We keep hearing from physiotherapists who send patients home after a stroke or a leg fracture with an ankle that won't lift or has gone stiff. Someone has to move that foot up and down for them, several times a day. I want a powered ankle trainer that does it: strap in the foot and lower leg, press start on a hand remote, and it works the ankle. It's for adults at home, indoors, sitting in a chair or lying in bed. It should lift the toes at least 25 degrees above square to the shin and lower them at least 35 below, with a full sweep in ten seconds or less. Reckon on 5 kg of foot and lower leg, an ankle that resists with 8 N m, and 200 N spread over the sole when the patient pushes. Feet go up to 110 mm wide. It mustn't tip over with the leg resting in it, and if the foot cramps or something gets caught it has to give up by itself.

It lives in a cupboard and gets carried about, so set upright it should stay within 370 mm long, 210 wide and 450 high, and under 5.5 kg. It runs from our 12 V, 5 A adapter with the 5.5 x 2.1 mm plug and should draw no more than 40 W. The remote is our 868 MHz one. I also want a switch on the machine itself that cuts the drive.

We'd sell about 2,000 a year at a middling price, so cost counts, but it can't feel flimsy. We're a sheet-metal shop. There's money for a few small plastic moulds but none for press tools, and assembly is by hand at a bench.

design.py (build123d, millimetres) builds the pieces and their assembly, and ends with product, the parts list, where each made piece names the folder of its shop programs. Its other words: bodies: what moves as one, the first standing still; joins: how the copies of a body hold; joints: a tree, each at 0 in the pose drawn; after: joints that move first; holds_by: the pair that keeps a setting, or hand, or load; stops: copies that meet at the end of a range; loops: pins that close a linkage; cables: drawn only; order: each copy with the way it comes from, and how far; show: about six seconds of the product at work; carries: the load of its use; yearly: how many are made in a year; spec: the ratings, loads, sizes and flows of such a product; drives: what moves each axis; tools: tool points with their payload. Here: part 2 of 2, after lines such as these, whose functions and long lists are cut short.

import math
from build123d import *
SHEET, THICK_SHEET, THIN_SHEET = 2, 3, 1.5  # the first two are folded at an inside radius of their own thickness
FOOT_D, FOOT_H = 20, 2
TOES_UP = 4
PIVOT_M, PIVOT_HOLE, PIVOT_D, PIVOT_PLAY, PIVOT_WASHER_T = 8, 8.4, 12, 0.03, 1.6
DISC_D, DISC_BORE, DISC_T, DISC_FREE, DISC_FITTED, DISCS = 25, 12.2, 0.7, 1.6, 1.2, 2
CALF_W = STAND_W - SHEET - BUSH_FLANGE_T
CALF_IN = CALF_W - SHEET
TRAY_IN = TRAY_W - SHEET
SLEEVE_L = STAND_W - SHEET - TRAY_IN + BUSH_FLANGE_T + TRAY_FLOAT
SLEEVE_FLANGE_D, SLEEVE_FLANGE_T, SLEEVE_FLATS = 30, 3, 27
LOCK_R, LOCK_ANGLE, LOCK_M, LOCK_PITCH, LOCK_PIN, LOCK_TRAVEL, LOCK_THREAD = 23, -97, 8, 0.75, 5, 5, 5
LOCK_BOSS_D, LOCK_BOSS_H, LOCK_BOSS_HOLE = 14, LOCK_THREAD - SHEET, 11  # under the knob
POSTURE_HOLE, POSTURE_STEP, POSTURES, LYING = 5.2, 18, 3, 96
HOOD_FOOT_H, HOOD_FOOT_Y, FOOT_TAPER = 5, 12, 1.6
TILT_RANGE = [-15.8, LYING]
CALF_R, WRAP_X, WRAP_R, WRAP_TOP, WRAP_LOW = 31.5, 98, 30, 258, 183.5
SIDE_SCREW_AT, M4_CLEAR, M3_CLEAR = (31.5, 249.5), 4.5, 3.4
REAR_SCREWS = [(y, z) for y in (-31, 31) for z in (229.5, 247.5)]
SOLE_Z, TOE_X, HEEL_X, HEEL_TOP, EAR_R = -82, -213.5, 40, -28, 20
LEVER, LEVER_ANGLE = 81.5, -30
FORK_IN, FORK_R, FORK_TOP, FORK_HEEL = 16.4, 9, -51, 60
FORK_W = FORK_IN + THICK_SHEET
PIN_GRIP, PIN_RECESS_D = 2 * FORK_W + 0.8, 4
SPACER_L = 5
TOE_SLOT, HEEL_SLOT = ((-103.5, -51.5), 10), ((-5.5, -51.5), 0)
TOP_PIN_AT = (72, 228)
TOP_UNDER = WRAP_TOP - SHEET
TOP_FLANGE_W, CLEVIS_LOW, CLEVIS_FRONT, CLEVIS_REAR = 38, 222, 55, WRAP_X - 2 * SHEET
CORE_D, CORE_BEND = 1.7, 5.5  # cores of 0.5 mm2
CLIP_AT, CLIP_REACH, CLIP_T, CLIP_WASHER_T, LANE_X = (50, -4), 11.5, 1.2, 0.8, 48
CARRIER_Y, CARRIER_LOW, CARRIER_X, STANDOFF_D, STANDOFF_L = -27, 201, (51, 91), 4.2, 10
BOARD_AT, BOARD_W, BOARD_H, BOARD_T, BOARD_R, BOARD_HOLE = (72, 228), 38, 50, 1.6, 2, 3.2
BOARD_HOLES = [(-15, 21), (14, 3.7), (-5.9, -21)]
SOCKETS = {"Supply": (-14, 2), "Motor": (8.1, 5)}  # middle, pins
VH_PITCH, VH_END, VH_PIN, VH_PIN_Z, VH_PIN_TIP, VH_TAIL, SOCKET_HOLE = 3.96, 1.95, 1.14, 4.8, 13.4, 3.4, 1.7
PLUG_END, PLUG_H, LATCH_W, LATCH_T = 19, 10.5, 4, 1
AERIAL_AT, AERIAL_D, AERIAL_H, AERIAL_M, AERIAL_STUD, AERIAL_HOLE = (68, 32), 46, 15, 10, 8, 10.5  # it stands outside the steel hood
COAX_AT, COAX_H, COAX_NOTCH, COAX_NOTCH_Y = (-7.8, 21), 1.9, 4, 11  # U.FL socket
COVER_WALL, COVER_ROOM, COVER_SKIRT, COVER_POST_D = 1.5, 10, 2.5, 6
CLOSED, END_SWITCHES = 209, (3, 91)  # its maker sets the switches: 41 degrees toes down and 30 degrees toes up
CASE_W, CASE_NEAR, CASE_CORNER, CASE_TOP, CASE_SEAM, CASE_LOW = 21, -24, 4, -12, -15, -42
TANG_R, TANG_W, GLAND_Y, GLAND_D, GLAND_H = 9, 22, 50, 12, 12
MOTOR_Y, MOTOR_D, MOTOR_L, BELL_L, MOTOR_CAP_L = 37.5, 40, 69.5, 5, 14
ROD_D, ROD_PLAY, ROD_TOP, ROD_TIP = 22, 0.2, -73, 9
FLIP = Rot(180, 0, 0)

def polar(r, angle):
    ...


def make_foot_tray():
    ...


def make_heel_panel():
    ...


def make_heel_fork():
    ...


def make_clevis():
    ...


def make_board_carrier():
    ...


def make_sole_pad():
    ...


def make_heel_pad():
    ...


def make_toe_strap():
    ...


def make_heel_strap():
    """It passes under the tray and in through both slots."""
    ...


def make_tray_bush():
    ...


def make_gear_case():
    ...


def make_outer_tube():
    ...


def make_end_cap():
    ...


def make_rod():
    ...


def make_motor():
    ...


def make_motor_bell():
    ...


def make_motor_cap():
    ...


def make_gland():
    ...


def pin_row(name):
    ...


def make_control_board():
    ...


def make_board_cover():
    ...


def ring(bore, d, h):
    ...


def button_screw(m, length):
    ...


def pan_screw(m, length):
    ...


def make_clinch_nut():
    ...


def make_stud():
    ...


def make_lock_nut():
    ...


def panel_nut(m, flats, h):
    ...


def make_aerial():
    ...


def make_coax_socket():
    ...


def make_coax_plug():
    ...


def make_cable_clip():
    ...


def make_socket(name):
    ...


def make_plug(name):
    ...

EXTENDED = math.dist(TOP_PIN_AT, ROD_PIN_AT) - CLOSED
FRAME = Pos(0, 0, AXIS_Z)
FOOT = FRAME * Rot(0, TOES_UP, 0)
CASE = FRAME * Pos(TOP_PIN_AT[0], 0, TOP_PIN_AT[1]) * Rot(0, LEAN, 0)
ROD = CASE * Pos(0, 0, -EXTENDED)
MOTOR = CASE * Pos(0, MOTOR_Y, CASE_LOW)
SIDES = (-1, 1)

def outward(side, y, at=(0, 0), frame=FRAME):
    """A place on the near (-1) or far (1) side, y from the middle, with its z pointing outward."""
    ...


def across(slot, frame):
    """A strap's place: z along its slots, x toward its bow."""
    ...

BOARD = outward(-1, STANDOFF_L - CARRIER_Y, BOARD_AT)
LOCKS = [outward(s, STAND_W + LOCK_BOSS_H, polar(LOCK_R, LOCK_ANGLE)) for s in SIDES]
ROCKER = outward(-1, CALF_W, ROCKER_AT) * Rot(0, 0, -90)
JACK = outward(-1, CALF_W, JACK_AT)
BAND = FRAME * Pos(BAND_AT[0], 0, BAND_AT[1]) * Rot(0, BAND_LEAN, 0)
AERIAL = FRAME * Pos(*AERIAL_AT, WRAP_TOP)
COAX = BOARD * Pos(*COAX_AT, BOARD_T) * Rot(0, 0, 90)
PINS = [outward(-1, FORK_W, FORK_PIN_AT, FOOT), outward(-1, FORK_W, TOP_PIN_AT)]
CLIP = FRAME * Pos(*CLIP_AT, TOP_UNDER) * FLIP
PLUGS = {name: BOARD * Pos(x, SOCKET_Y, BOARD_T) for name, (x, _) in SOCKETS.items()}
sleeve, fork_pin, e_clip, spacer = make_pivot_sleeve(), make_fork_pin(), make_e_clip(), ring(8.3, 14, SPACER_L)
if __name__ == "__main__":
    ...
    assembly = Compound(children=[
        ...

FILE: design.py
        *[outward(s, CALF_IN - SHEET, SIDE_SCREW_AT) * FLIP * make_clinch_nut() for s in SIDES],  # Side nut
        *[FRAME * Pos(CLEVIS_REAR, y, z) * Rot(0, -90, 0) * make_clinch_nut() for y, z in REAR_SCREWS],  # Rear nut
        FRAME * make_clevis(),  # Clevis-1
        FRAME * make_board_carrier(),  # Board carrier-1
        *[outward(s, CALF_W, SIDE_SCREW_AT) * button_screw(4, 6) for s in SIDES],  # Side screw
        *[FRAME * Pos(WRAP_X, y, z) * Rot(0, 90, 0) * button_screw(4, 6) for y, z in REAR_SCREWS],  # Rear screw
        AERIAL * make_aerial(),  # Aerial-1
        AERIAL * Pos(0, 0, -SHEET) * FLIP * panel_nut(AERIAL_M, 14, 3),  # Aerial nut-1
        CLIP * make_cable_clip(),  # Cable clip-1
        CLIP * Pos(CLIP_REACH, 0, -SHEET) * make_stud(),  # Clip stud-1
        CLIP * Pos(CLIP_REACH, 0, 2 * CLIP_T) * ring(4.3, 9, CLIP_WASHER_T),  # Clip washer-1
        CLIP * Pos(CLIP_REACH, 0, 2 * CLIP_T + CLIP_WASHER_T) * make_lock_nut(),  # Clip nut-1
        *[BOARD * Pos(x, y, -STANDOFF_L) * ring(3, STANDOFF_D, STANDOFF_L) for x, y in BOARD_HOLES],  # Standoff
        BOARD * make_control_board(),  # Control board-1
        BOARD * Pos(0, 0, BOARD_T) * make_board_cover(),  # Board cover-1
        *[BOARD * Pos(x, y, BOARD_T + COVER_ROOM + COVER_WALL) * pan_screw(3, 20) for x, y in BOARD_HOLES],  # Board screw
        PLUGS["Supply"] * make_socket("Supply"),  # Supply socket-1
        PLUGS["Motor"] * make_socket("Motor"),  # Motor socket-1
        COAX * make_coax_socket(),  # Aerial socket-1
        PLUGS["Supply"] * make_plug("Supply"),  # Supply plug-1
        PLUGS["Motor"] * make_plug("Motor"),  # Motor plug-1
        COAX * make_coax_plug(),  # Aerial plug-1
        FOOT * make_foot_tray(),  # Foot tray-1
        FOOT * make_heel_panel(),  # Heel panel-1
        FOOT * make_heel_fork(),  # Heel fork-1
        *[outward(s, TRAY_IN) * FLIP * make_tray_bush() for s in SIDES],  # Tray bush
        FOOT * make_sole_pad(),  # Sole pad-1
        FOOT * make_heel_pad(),  # Heel pad-1
        across(TOE_SLOT, FOOT) * make_toe_strap(),  # Toe strap-1
        FOOT * make_heel_strap(),  # Heel strap-1
        *[place * fork_pin for place in PINS],  # Fork pin
        *[place * Pos(0, 0, -PIN_GRIP - 0.72) * e_clip for place in PINS],  # Pin clip
        *[place * Pos(0, 0, -FORK_W) * turn * Pos(0, 0, FORK_IN - SPACER_L - 0.1) * spacer for place in PINS for turn in (Rot(), FLIP)],  # Pin spacer
        CASE * make_gear_case(),  # Gear case-1
        CASE * Pos(0, GLAND_Y, CASE_TOP) * make_gland(),  # Cable gland-1
        MOTOR * make_motor(),  # Motor-1
        MOTOR * Pos(0, 0, -MOTOR_L) * make_motor_bell(),  # Motor end bell-1
        MOTOR * Pos(0, 0, -MOTOR_L - BELL_L) * make_motor_cap(),  # Motor cap-1
        CASE * make_outer_tube(),  # Outer tube-1
        CASE * make_end_cap(),  # End cap-1
        ROD * make_rod(),  # Rod-1
    ])


def spot(place, x=0, y=0, z=0):
    return list((place * Pos(x, y, z)).position)


def way(place, x=0, y=0, z=0):
    return list((place * Pos(x, y, z)).position - place.position)


def copies(name, count):
    return [f"{name}-{k + 1}" for k in range(count)]


def made(folder, material, finish, **more):
    return {"folder": folder, "material": material, "finish": finish, **more}


def unit(name, material, finish, grams, **more):
    return {"bought": name, "material": material, "finish": finish, "grams": grams, **more}


def thread(male, d, pitch, start, end):
    return {"male": male, "d": d, "pitch": pitch, "from": list(start), "to": list(end)}


def plunger(name, kind):
    return {f"{name} body": unit(kind, "steel", "blackened steel", 6, threads=[thread(True, LOCK_M, LOCK_PITCH, (0, 0, 0), (0, 0, -LOCK_THREAD))]),
            f"{name} pin": unit(kind, "hardened stainless steel", "stainless steel", 3),
            f"{name} knob": unit(kind, "pa6", "black plastic", 2.5)}


def put(names, direction=None, travel=30, **more):
    step = {"put": [names] if isinstance(names, str) else names, **more}
    return step | {"from": list(direction), "travel": travel} if direction else step


def both_sides(near, far, travel=30, inward=False):
    return [put(near, (0, 1 if inward else -1, 0), travel), put(far, (0, -1 if inward else 1, 0), travel)]


def group(name, *steps):
    return {"group": name, "steps": list(steps)}


def run(body, place, *stations):
    """Stations of a lead on one body: a point and a heading each."""
    return [[body, spot(place, *at), way(place, *heading)] for at, heading in stations]


def lead(d, colour, stations):
    return {"d": d, "finish": f"{colour} plastic", "through": stations}


def ankle_at(out):
    span = math.hypot(*TOP_PIN_AT)
    between = math.degrees(math.acos((span**2 + LEVER**2 - (CLOSED + out) ** 2) / (2 * span * LEVER)))
    return between - math.degrees(math.atan2(TOP_PIN_AT[1], TOP_PIN_AT[0])) + LEVER_ANGLE - TOES_UP


STEEL, PLATE, LIGHT_SHEET, WHITE, BLUE = "steel DC01", "mild steel S235", "aluminium 5052-H32", "white paint", "#1444a8 plastic"
# The near plunger parks out. The far one, the catch, can't: the frame is free only while a hand holds that knob, and the other hand moves the frame
PLUNGER, CATCH = [f"mini index plunger M8x0.75, pin 5, travel 5, {rest} rest position" for rest in ("with", "no")]
ROCKER_UNIT = "lit round rocker switch, hole 20, 12 V lamp, 16 A 12 V"
JACK_UNIT = "DC panel jack 5.5 x 2.1, M8x0.75, 24 V 5 A"
ACTUATOR = "electric linear actuator 12 V, 3.2 A, 500 N, 12 mm/s, stroke 100, self-locking to 750 N at standstill, with 10k position potentiometer and two end switches"
RIVET = "blind rivet 3.2 x 8, dome, aluminium, grip 3.5 to 5"
HOUSING = ["Gear case-1", "Cable gland-1", "Motor-1", "Motor end bell-1", "Motor cap-1", "Outer tube-1", "End cap-1"]
TOP_NUTS = copies("Side nut", 2) + copies("Rear nut", 4)
STANDOFFS, BOARD_SCREWS = [copies(name, len(BOARD_HOLES)) for name in ("Standoff", "Board screw")]
X, Y, Z, BACK, DOWNWARD = (1, 0, 0), (0, 1, 0), (0, 0, 1), (0, -1, 0), (0, 0, -1)
BELOW, FORWARD = way(CASE, z=-1), (-1, 0, 0)
SOLE_UP, HEELWARD, TOEWARD = way(FOOT, z=1), way(FOOT, x=1), way(FOOT, x=-1)

JACK_PLUS, JACK_MINUS = [run("calf", JACK, ((0, y, -12.5), DOWNWARD)) for y in (2.2, -2.2)]
ROCKER_LAMP, ROCKER_SUPPLY, ROCKER_LOAD = [run("calf", ROCKER, ((0, y, -21.5), Z)) for y in (-5.5, 0, 5.5)]


def backward(stations):
    return [[body, at, [-v for v in heading]] for body, at, heading in stations[::-1]]


def plug_end(name, pin):
    """A core leaves its plug downward, and turns up again in front of the latch."""
    x = pin_row(name)[pin]
    return run("calf", PLUGS[name], ((x, -PLUG_END, VH_PIN_Z), BACK), ((x, -PLUG_END - CORE_BEND, VH_PIN_Z + CORE_BEND), Z), ((x, -PLUG_END, VH_PIN_Z + 2 * CORE_BEND), Y))


def to_actuator(pin):
    """From the motor plug over the cover and round its front edge, through the clip, and in a slack bow down into the gland."""
    lane, lift = polar(CORE_D - 0.2, 90 + 72 * pin)
    z = TOP_UNDER - CLIP_T - 3.5 + lift
    return (plug_end("Motor", pin)
            + run("calf", FRAME, ((74 + 2 * pin, -54.5, 218), (-0.3, 0, 1)), ((60 + lane, -56 + lane, 241 + lift), (-0.7, 0.1, 0.7)), ((LANE_X + lane, -44, z - 1), (-0.1, 1, 0.2)),
                  ((LANE_X + lane, CARRIER_Y + 1, z), Y), *[((CLIP_AT[0] + lane, CLIP_AT[1] + s * 5, z), Y) for s in SIDES],
                  ((CLIP_AT[0] + lane, 34, z), Y), ((60 + lane, GLAND_Y - lane, z - 2), (1, 0.3, -0.4)))
            + run("actuator", CASE, *[((lift, GLAND_Y - lane, CASE_TOP + h), DOWNWARD) for h in (GLAND_H + 2, 0)]))


product = {
    "name": "Powered ankle rehabilitation trainer",
    "yearly": 2000,
    "pieces": {
        "Stand": made("stand", STEEL, WHITE),
        "Lock boss": made("lock_boss", PLATE, WHITE, threads=[thread(False, LOCK_M, LOCK_PITCH, (0, 0, LOCK_BOSS_H), (0, 0, -SHEET))]),
        "Calf frame": made("calf_frame", PLATE, WHITE),
        "Foot tray": made("foot_tray", STEEL, WHITE),
        "Heel panel": made("heel_panel", PLATE, WHITE),
        "Heel fork": made("heel_fork", PLATE, WHITE),
        "Top plate": made("top_plate", PLATE, WHITE),
        "Cross rib": made("cross_rib", STEEL, WHITE),
        "Clevis": made("clevis", PLATE, WHITE),
        "Board carrier": made("board_carrier", STEEL, WHITE),
        "Calf cuff": made("calf_cuff", LIGHT_SHEET, WHITE),
        "Calf band": made("calf_band", "fabric", "black fabric"),
        "Band strip": made("band_strip", LIGHT_SHEET, "black paint"),
        "Cuff pad": made("cuff_pad", "foam", BLUE),
        "Cuff lining": made("cuff_lining", "foam", BLUE),
        "Band pad": made("band_pad", "foam", "black plastic"),
        "Near liner": made("near_liner", "foam", BLUE),
        "Far liner": made("far_liner", "foam", BLUE),
        "Sole pad": made("sole_pad", "foam", BLUE),
        "Heel pad": made("heel_pad", "foam", "black plastic"),
        "Calf strap": made("calf_strap", "fabric", "black fabric"),
        "Shin strap": made("shin_strap", "fabric", "black fabric"),
        "Toe strap": made("toe_strap", "fabric", "black fabric"),
        "Heel strap": made("heel_strap", "fabric", "black fabric"),
        "Pivot sleeve": made("pivot_sleeve", "stainless steel 303", "stainless steel", threads=[thread(False, PIVOT_M, 1.25, (0, 0, 0), (0, 0, -SLEEVE_L - SLEEVE_FLANGE_T))]),
        "Pivot bush": made("pivot_bush", "acetal (POM)", "white plastic"),
        "Tray bush": made("tray_bush", "acetal (POM)", "white plastic"),
        "Fork pin": made("fork_pin", "stainless steel 303", "stainless steel"),
        "Control board": made("control_board", "FR4", "green plastic"),
        "Board cover": made("board_cover", "ABS V0", "black plastic"),
        "Rubber foot": {"bought": f"FOOT {FOOT_D}x{FOOT_H}"},
        "Hood foot": {"bought": f"FOOT {FOOT_D}x{HOOD_FOOT_H}"},
        "Pivot screw": {"bought": "ISO7380 M8x16", "finish": "stainless steel"},
        "Pivot washer": {"bought": "ISO7089 M8", "finish": "stainless steel"},
        "Disc spring": unit("disc spring DIN 2093 C, 25 x 12.2 x 0.7, 600 N", "spring steel 51CrV4", "blackened steel", 2.05, flexible=True),
        "Side screw": {"bought": "ISO7380 M4x6", "finish": "stainless steel"},
        "Rear screw": {"bought": "ISO7380 M4x6", "finish": "stainless steel"},
        "Side nut": {"bought": "CLINCH M4"},
        "Rear nut": {"bought": "CLINCH M4"},
        "Clip stud": {"bought": "STUD M4x12"},
        "Clip washer": {"bought": "ISO7089 M4"},
        "Clip nut": {"bought": "ISO10511 M4"},
        "Board screw": {"bought": "ISO7045 M3x20"},
        "Standoff": {"bought": f"STANDOFF M3x{STANDOFF_L}"},
        "Pin clip": {"bought": "DIN6799 6"},
        "Cuff rivet": unit(RIVET, "aluminium", "aluminium", 0.4, set=True),
        "Band rivet": unit(RIVET, "aluminium", "aluminium", 0.4, set=True),
        "Pin spacer": unit("nylon spacer 8.3 x 14 x 5", "pa6", "white plastic", 0.6),
        **plunger("Lock", PLUNGER),
        **plunger("Catch", CATCH),
        "Power switch": unit(ROCKER_UNIT, "pa6", "black plastic", 4.6),
        "Power rocker": unit(ROCKER_UNIT, "pc", "#12a870 plastic", 1.6),
        "Power jack": unit(JACK_UNIT, "brass", "nickel", 4, threads=[thread(True, 8, 0.75, (0, 0, 0), (0, 0, -8))]),
        "Jack insulator": unit(JACK_UNIT, "pbt", "black plastic", 0.1),
        "Jack nut": unit("thin panel nut M8x0.75, hexagon 10, 2 thick, brass", "brass", "nickel", 0.6, threads=[thread(False, 8, 0.75, (0, 0, 0), (0, 0, 2))]),
        "Cable clip": unit("nylon P-clip 7 mm, 10 wide, M4, black", "pa6", "black plastic", 0.6, flexible=True),
        "Supply socket": unit("JST S2P-VH side-entry header, 2 pins, 10 A", "pa6", "white plastic", 0.9),
        "Motor socket": unit("JST S5P-VH side-entry header, 5 pins, 10 A", "pa6", "white plastic", 2.2),
        "Aerial socket": unit("U.FL-R-SMT-1 coaxial socket", "brass", "gold", 0.03),
        "Supply plug": unit("JST VHR-2N plug with SVH-21T contacts for 0.33 to 0.83 mm2, 10 A", "pa6", "white plastic", 0.7),
        "Motor plug": unit("JST VHR-5N plug with SVH-21T contacts for 0.33 to 0.83 mm2, 10 A", "pa6", "white plastic", 1.7),
        "Aerial plug": unit("U.FL plug for a 1.13 coaxial lead", "brass", "gold", 0.06),
        "Aerial": unit("868 MHz puck aerial 46 x 15, M10x1 stud", "abs", "white plastic", 30, threads=[thread(True, AERIAL_M, 1, (0, 0, 0), (0, 0, -AERIAL_STUD))]),
        "Aerial nut": unit("thin panel nut M10x1, hexagon 14, 3 thick, brass", "brass", "nickel", 2.5, threads=[thread(False, AERIAL_M, 1, (0, 0, 0), (0, 0, 3))]),
        "Gear case": unit(ACTUATOR, "aluminium and steel", "aluminium", 250),
        "Cable gland": unit(ACTUATOR, "pa6", "black plastic", 1),
        "Motor": unit(ACTUATOR, "steel", "#3a3d40 paint", 310),
        "Motor end bell": unit(ACTUATOR, "pa6", "black plastic", 8),
        "Motor cap": unit(ACTUATOR, "pa6", "light grey plastic", 12),
        "Outer tube": unit(ACTUATOR, "aluminium and steel", "anodised aluminium", 190),
        "End cap": unit(ACTUATOR, "pa6", "black plastic", 5),
        "Rod": unit(ACTUATOR, "aluminium", "polished aluminium", 120),
    },
    "bodies": {
        "stand": ["Stand-1"],
        "calf": ["Calf frame-1", *copies("Pivot bush", 2), *copies("Disc spring", 2 * DISCS), *copies("Hood foot", 2), "Calf cuff-1", *copies("Cuff rivet", 4),
                 "Calf band-1", *copies("Band strip", 2), *copies("Band rivet", 4), "Band pad-1", "Cuff pad-1", "Cuff lining-1", "Near liner-1", "Far liner-1", "Calf strap-1", "Shin strap-1",
                 "Power switch-1", "Power jack-1", "Jack insulator-1", "Jack nut-1", "Top plate-1", "Clevis-1", "Board carrier-1", *copies("Side screw", 2), *copies("Rear screw", 4),
                 "Cross rib-1", *TOP_NUTS, "Aerial-1", "Aerial nut-1", "Cable clip-1", "Clip stud-1", "Clip washer-1", "Clip nut-1", *STANDOFFS, "Control board-1", "Board cover-1",
                 *BOARD_SCREWS, *[f"{name} {part}-1" for name in (*SOCKETS, "Aerial") for part in ("socket", "plug")], "Fork pin-2", "Pin clip-2", "Pin spacer-3", "Pin spacer-4"],
        "tray": ["Foot tray-1", "Heel panel-1", "Heel fork-1", *copies("Tray bush", 2), "Sole pad-1", "Heel pad-1", "Toe strap-1", "Heel strap-1",
                 "Fork pin-1", "Pin clip-1", "Pin spacer-1", "Pin spacer-2"],
        "actuator": HOUSING,
        "rod": ["Rod-1"],
        "near lock": ["Lock pin-1", "Lock knob-1"],
        "far lock": ["Catch pin-1", "Catch knob-1"],
        "rocker": ["Power rocker-1"],
    },
    "joins": [
        *[[foot, "Stand-1", "glue"] for foot in copies("Rubber foot", 4)], *[[foot, "Calf frame-1", "glue"] for foot in copies("Hood foot", 2)],
        *[[f"{name}-{k}", sheet, "press"] for name, sheet in (("Pivot bush", "Calf frame-1"), ("Tray bush", "Foot tray-1")) for k in (1, 2)],
        ["Heel panel-1", "Foot tray-1", "weld"], ["Heel fork-1", "Heel panel-1", "weld"],
        ["Clevis-1", "Top plate-1", "weld"], ["Board carrier-1", "Top plate-1", "weld"], ["Cross rib-1", "Top plate-1", "weld"],
        *[[boss, "Stand-1", "weld"] for boss in copies("Lock boss", 2)],
        *[[fastener, "Top plate-1", "press"] for fastener in (*TOP_NUTS, "Clip stud-1")],
        # Threads that turn or shake are set with a medium threadlocker, which a tool undoes
        *[[screw, nut, "glue"] for screw, nut in zip(copies("Side screw", 2) + copies("Rear screw", 4), TOP_NUTS)],
        *[[f"Pivot screw-{k}", f"Pivot sleeve-{k}", "glue"] for k in (1, 2)], ["Lock body-1", "Lock boss-1", "glue"], ["Catch body-1", "Lock boss-2", "glue"],
        ["Cuff pad-1", "Calf cuff-1", "glue"], ["Near liner-1", "Calf frame-1", "glue"], ["Far liner-1", "Calf frame-1", "glue"],
        ["Cuff lining-1", "Cuff pad-1", "glue"], ["Band pad-1", "Calf band-1", "glue"], ["Sole pad-1", "Foot tray-1", "glue"], ["Heel pad-1", "Heel panel-1", "glue"],
        # The straps are threaded through their slots and hold to themselves by stitches and by hook and loop
        ["Calf strap-1", "Calf frame-1", "tie"], ["Shin strap-1", "Calf frame-1", "tie"], ["Toe strap-1", "Foot tray-1", "tie"], ["Heel strap-1", "Foot tray-1", "tie"],
        ["Power switch-1", "Calf frame-1", "snap"], ["Jack insulator-1", "Power jack-1", "press"],
        *[[standoff, "Board carrier-1", "press"] for standoff in STANDOFFS],
        *[[f"{name} socket-1", "Control board-1", "solder"] for name in (*SOCKETS, "Aerial")],
        *[[f"{name} plug-1", f"{name} socket-1", "press"] for name in (*SOCKETS, "Aerial")],  # the plugs also latch, and come off by hand
    ],
    "joints": [
        {"name": "tilt", "type": "hinge", "on": "stand", "moves": "calf", "at": spot(FRAME), "axis": Y, "range": TILT_RANGE,
         "after": {"near lock": LOCK_TRAVEL, "far lock": LOCK_TRAVEL}, "holds_by": ["Lock pin-1", "Calf frame-1"]},  # the far pin holds as much as the near one
        {"name": "ankle", "type": "hinge", "on": "calf", "moves": "tray", "at": spot(FRAME), "axis": Y, "range": [round(ankle_at(out), 1) for out in (END_SWITCHES[0] + 0.1, END_SWITCHES[1] - 0.1)],
         "after": {"near lock": LOCK_TRAVEL, "tilt": LYING}},  # sitting, the controller ends the downward travel sooner
        {"name": "top pin", "type": "hinge", "on": "calf", "moves": "actuator", "at": spot(CASE), "axis": Y},
        {"name": "stroke", "type": "slide", "on": "actuator", "moves": "rod", "at": spot(ROD, z=ROD_TOP), "axis": BELOW, "range": [out - EXTENDED for out in END_SWITCHES]},
        *[{"name": name, "type": "slide", "on": "stand", "moves": name, "at": spot(place), "axis": way(place, z=1), "range": [0, LOCK_TRAVEL]}
          for name, place in zip(("near lock", "far lock"), LOCKS)],
        {"name": "power", "type": "hinge", "on": "calf", "moves": "rocker", "at": spot(ROCKER), "axis": way(ROCKER, x=-1), "range": [0, 20]},
    ],
    # Backward, the hood's feet land on the bed. The forward stop is the toe on the stand's floor, and so moves with the ankle
    "stops": [{"joint": "tilt", "at": TILT_RANGE[0], "between": ["Foot tray-1", "Stand-1"]}],
    "loops": [{"between": ["rod", "tray"], "at": spot(ROD, z=-CLOSED), "axis": Y}],
    "drives": [{"joint": "ankle", "by": ["Gear case-1", "Rod-1"], "rated": 18, "peak": 34, "speed": 10}],  # 420 N at the driver's current limit: 20 N m on the shortest lever, 34 on the longest, where the controller lowers it to 20
    "tools": [{"on": "Foot tray-1", "at": spot(FOOT, -60, 0, SOLE_Z + SHEET), "payload_kg": 5}],

    # 12 V rail: outside adapter (double insulated, so the frame needs no earth), 5 A, through the jack and the lit rocker (the stop: it cuts the drive) to the supply plug, fuse and surge diode on the board.
    # The adapter and the radio remote that starts, stops and sets the exercise are loose accessories. The drive stands still after power-up and whenever the remote is not heard
    # 3.3 V rail: regulator on the board, 0.1 A, for controller, radio, tilt sensor, buzzer and the actuator's potentiometer.
    # Actuator motor: MOSFET H-bridge with a gate driver for the high sides and one for the low sides, which a comparator on its shunt chops to 2.9 A at start, stall and reversal, whatever the controller does; two cores of 0.5 mm2 in the 10 A motor plug.
    # No contact on the board breaks the motor's current, which freewheels through the bridge. There is no brake: the screw locks itself.
    # Potentiometer in the actuator, which gives the ankle's angle without homing: three cores of 0.5 mm2 to the motor plug and the controller's analogue input.
    # Tilt sensor on the board, on the controller's I2C bus: it gives the posture. With the ankle's angle the controller ends the way down 3 degrees below level, with the toe 31 over the stand's floor.
    # A reading that fits no posture counts as upright, and 0.1 s at the current limit backs the drive off and sounds the buzzer.
    # The controller lowers the comparator's limit below 2.9 A by the potentiometer, so that no angle gets more than 20 N m.
    # A timer on the comparator, apart from the program, takes the bridge over after 0.3 s at the limit, reverses it for 0.5 s, too short to put the toe on the stand's floor, and shuts it off until the rocker has been off.
    # Aerial: coaxial lead to the U.FL socket beside the radio.
    # The actuator's cores lie in one sheath, and the leads on rocker and jack are soldered and sleeved
    "cables": [
        lead(1.8, "red", JACK_PLUS + run("calf", FRAME, ((43, -38, 217), Z)) + ROCKER_SUPPLY),
        lead(1.3, "black", JACK_MINUS + run("calf", FRAME, ((39, -39, 214), Z)) + ROCKER_LAMP),
        lead(1.8, "red", backward(ROCKER_LOAD) + run("calf", FRAME, ((48.5, -42, 220), DOWNWARD), ((49, -51, 210), (0.3, -1, -0.6)), ((56, -56, 203), (0.6, 0, -0.8)))
             + backward(plug_end("Supply", 1))),
        lead(1.8, "black", JACK_MINUS + run("calf", FRAME, ((47, -51, 201), (0.8, -0.4, -0.2))) + backward(plug_end("Supply", 0))),
        *[lead(CORE_D, colour, to_actuator(pin)) for pin, colour in enumerate(("blue", "brown", "grey", "yellow", "white"))],
        lead(1.1, "black", run("calf", AERIAL, ((0, 0, -AERIAL_STUD), DOWNWARD)) + run("calf", FRAME, ((58, 28, 240), (-1, -0.5, 0)), ((48, 8, 239), BACK), ((47, -34, 239), BACK))
             + run("calf", BOARD, ((-BOARD_W / 2 - COVER_WALL, COAX_NOTCH_Y, BOARD_T + COAX_H), X)) + run("calf", COAX, ((-6, 0, COAX_H + 1), X), ((-3, 0, COAX_H), X))),
    ],
    "order": [
        group("board", put("Control board-1"), put([f"{name} socket-1" for name in (*SOCKETS, "Aerial")], BACK, 10)),
        group("carrier", put("Board carrier-1"), put(STANDOFFS, Y, 12)),  # clinched in from the back, which the clevis covers once both are welded on
        group("drive", put("Top plate-1"), *both_sides("Side nut-1", "Side nut-2", 5, True), put(copies("Rear nut", 4), FORWARD, 5), put("Clip stud-1", Z, 15),
              put(["Clevis-1", "Cross rib-1"], DOWNWARD, 45), put("@carrier", DOWNWARD, 45), put("Aerial-1", Z, 10), put("Aerial nut-1", DOWNWARD, 10),
              put("Cable clip-1", DOWNWARD, 12), put("Clip washer-1", DOWNWARD, 10), put("Clip nut-1", DOWNWARD, 10), put([*HOUSING, "Rod-1"], BELOW, 60),
              put(["Pin spacer-3", "Pin spacer-4"], FORWARD, 20), put("Fork pin-2", BACK, 55), put("Pin clip-2", FORWARD, 12), put("@board", BACK, 10), put("Aerial plug-1", BACK, 5),
              put("Board cover-1", BACK, 20), put(BOARD_SCREWS, BACK, 25), put("Motor plug-1", DOWNWARD, 15)),
        group("cuff", put("Calf cuff-1"), put("Cuff pad-1", FORWARD, 90)),
        group("band", put("Calf band-1"), put("Band pad-1", way(BAND, x=-1), 35)),
        group("tray", put("Foot tray-1"), put("Heel panel-1", HEELWARD, 10), put("Heel fork-1", HEELWARD, 10), *both_sides("Tray bush-1", "Tray bush-2", 8, True),
              put("Heel pad-1", TOEWARD, 10), put("Sole pad-1", SOLE_UP, 110), put("Toe strap-1", in_place="threaded")),
        *[group(name, put(f"Pivot sleeve-{k}"), *[put(f"Disc spring-{k * DISCS - n}", side, 8) for n in range(DISCS)]) for name, k, side in (("near sleeve", 1, BACK), ("far sleeve", 2, Y))],
        group("boot", put("Calf frame-1"), *both_sides("Pivot bush-1", "Pivot bush-2", 5), put(copies("Hood foot", 2), X, 5),
              put(["Power switch-1", "Power rocker-1"], BACK), put(["Power jack-1", "Jack insulator-1"], BACK, 15), put("Jack nut-1", Y, 12),
              put("@cuff", FORWARD, 100), *both_sides(["Cuff rivet-1", "Cuff rivet-2"], ["Cuff rivet-3", "Cuff rivet-4"], 12), put("Cuff lining-1", FORWARD, 90), put("@band", FORWARD, 80),
              *both_sides("Band strip-1", "Band strip-2", 5, True), *both_sides(["Band rivet-1", "Band rivet-2"], ["Band rivet-3", "Band rivet-4"], 12), *both_sides("Near liner-1", "Far liner-1", 5, True),
              put("@tray", DOWNWARD, 60), *both_sides("@near sleeve", "@far sleeve", 20, True), put("Heel strap-1", in_place="threaded")),
        put("Stand-1"),
        *both_sides("Lock boss-1", "Lock boss-2", 5),
        put(copies("Rubber foot", 4), DOWNWARD, 5),
        put("@boot", FORWARD, 310),  # the calf plates spring in on their bushes' lead-ins
        *both_sides("Pivot washer-1", "Pivot washer-2", 5),
        *both_sides("Pivot screw-1", "Pivot screw-2", 20),
        *both_sides(["Lock body-1", "Lock pin-1", "Lock knob-1"], ["Catch body-1", "Catch pin-1", "Catch knob-1"], 12),
        put("@drive", Z, 330),  # last in and first out: six screws, the supply plug and the rod's pin free the actuator and the board
        *both_sides("Side screw-1", "Side screw-2", 10),
        put(copies("Rear screw", 4), X, 10),
        put("Supply plug-1", DOWNWARD, 45),
        put(["Pin spacer-1", "Pin spacer-2"], X),
        put("Fork pin-1", BACK, 45),
        put("Pin clip-1", HEELWARD, 12),
        put(["Calf strap-1", "Shin strap-1"], in_place="threaded"),
    ],
    "show": [
        {"move": {"ankle": 25, "tilt": 0}, "seconds": 1},
        {"move": {"ankle": -7, "tilt": 0}, "seconds": 1.2},
        {"move": {"near lock": LOCK_TRAVEL, "far lock": LOCK_TRAVEL, "tilt": 0}, "seconds": 0.3},
        {"move": {"tilt": LYING}, "seconds": 1.4},
        {"move": {"far lock": 0, "tilt": LYING}, "seconds": 0.3},
        {"move": {"ankle": -44, "tilt": LYING}, "seconds": 1.4},
        {"move": {"ankle": 25, "tilt": LYING}, "seconds": 1.8},
    ],
    "carries": [{"on": ["Sole pad-1"], "newtons": 200}],
    "spec": {"size": [331, None, 401], "grams": 4750, "volts": 12, "watts": 40, "loads": [{"joint": "stroke", "newtons": 750}]},
}
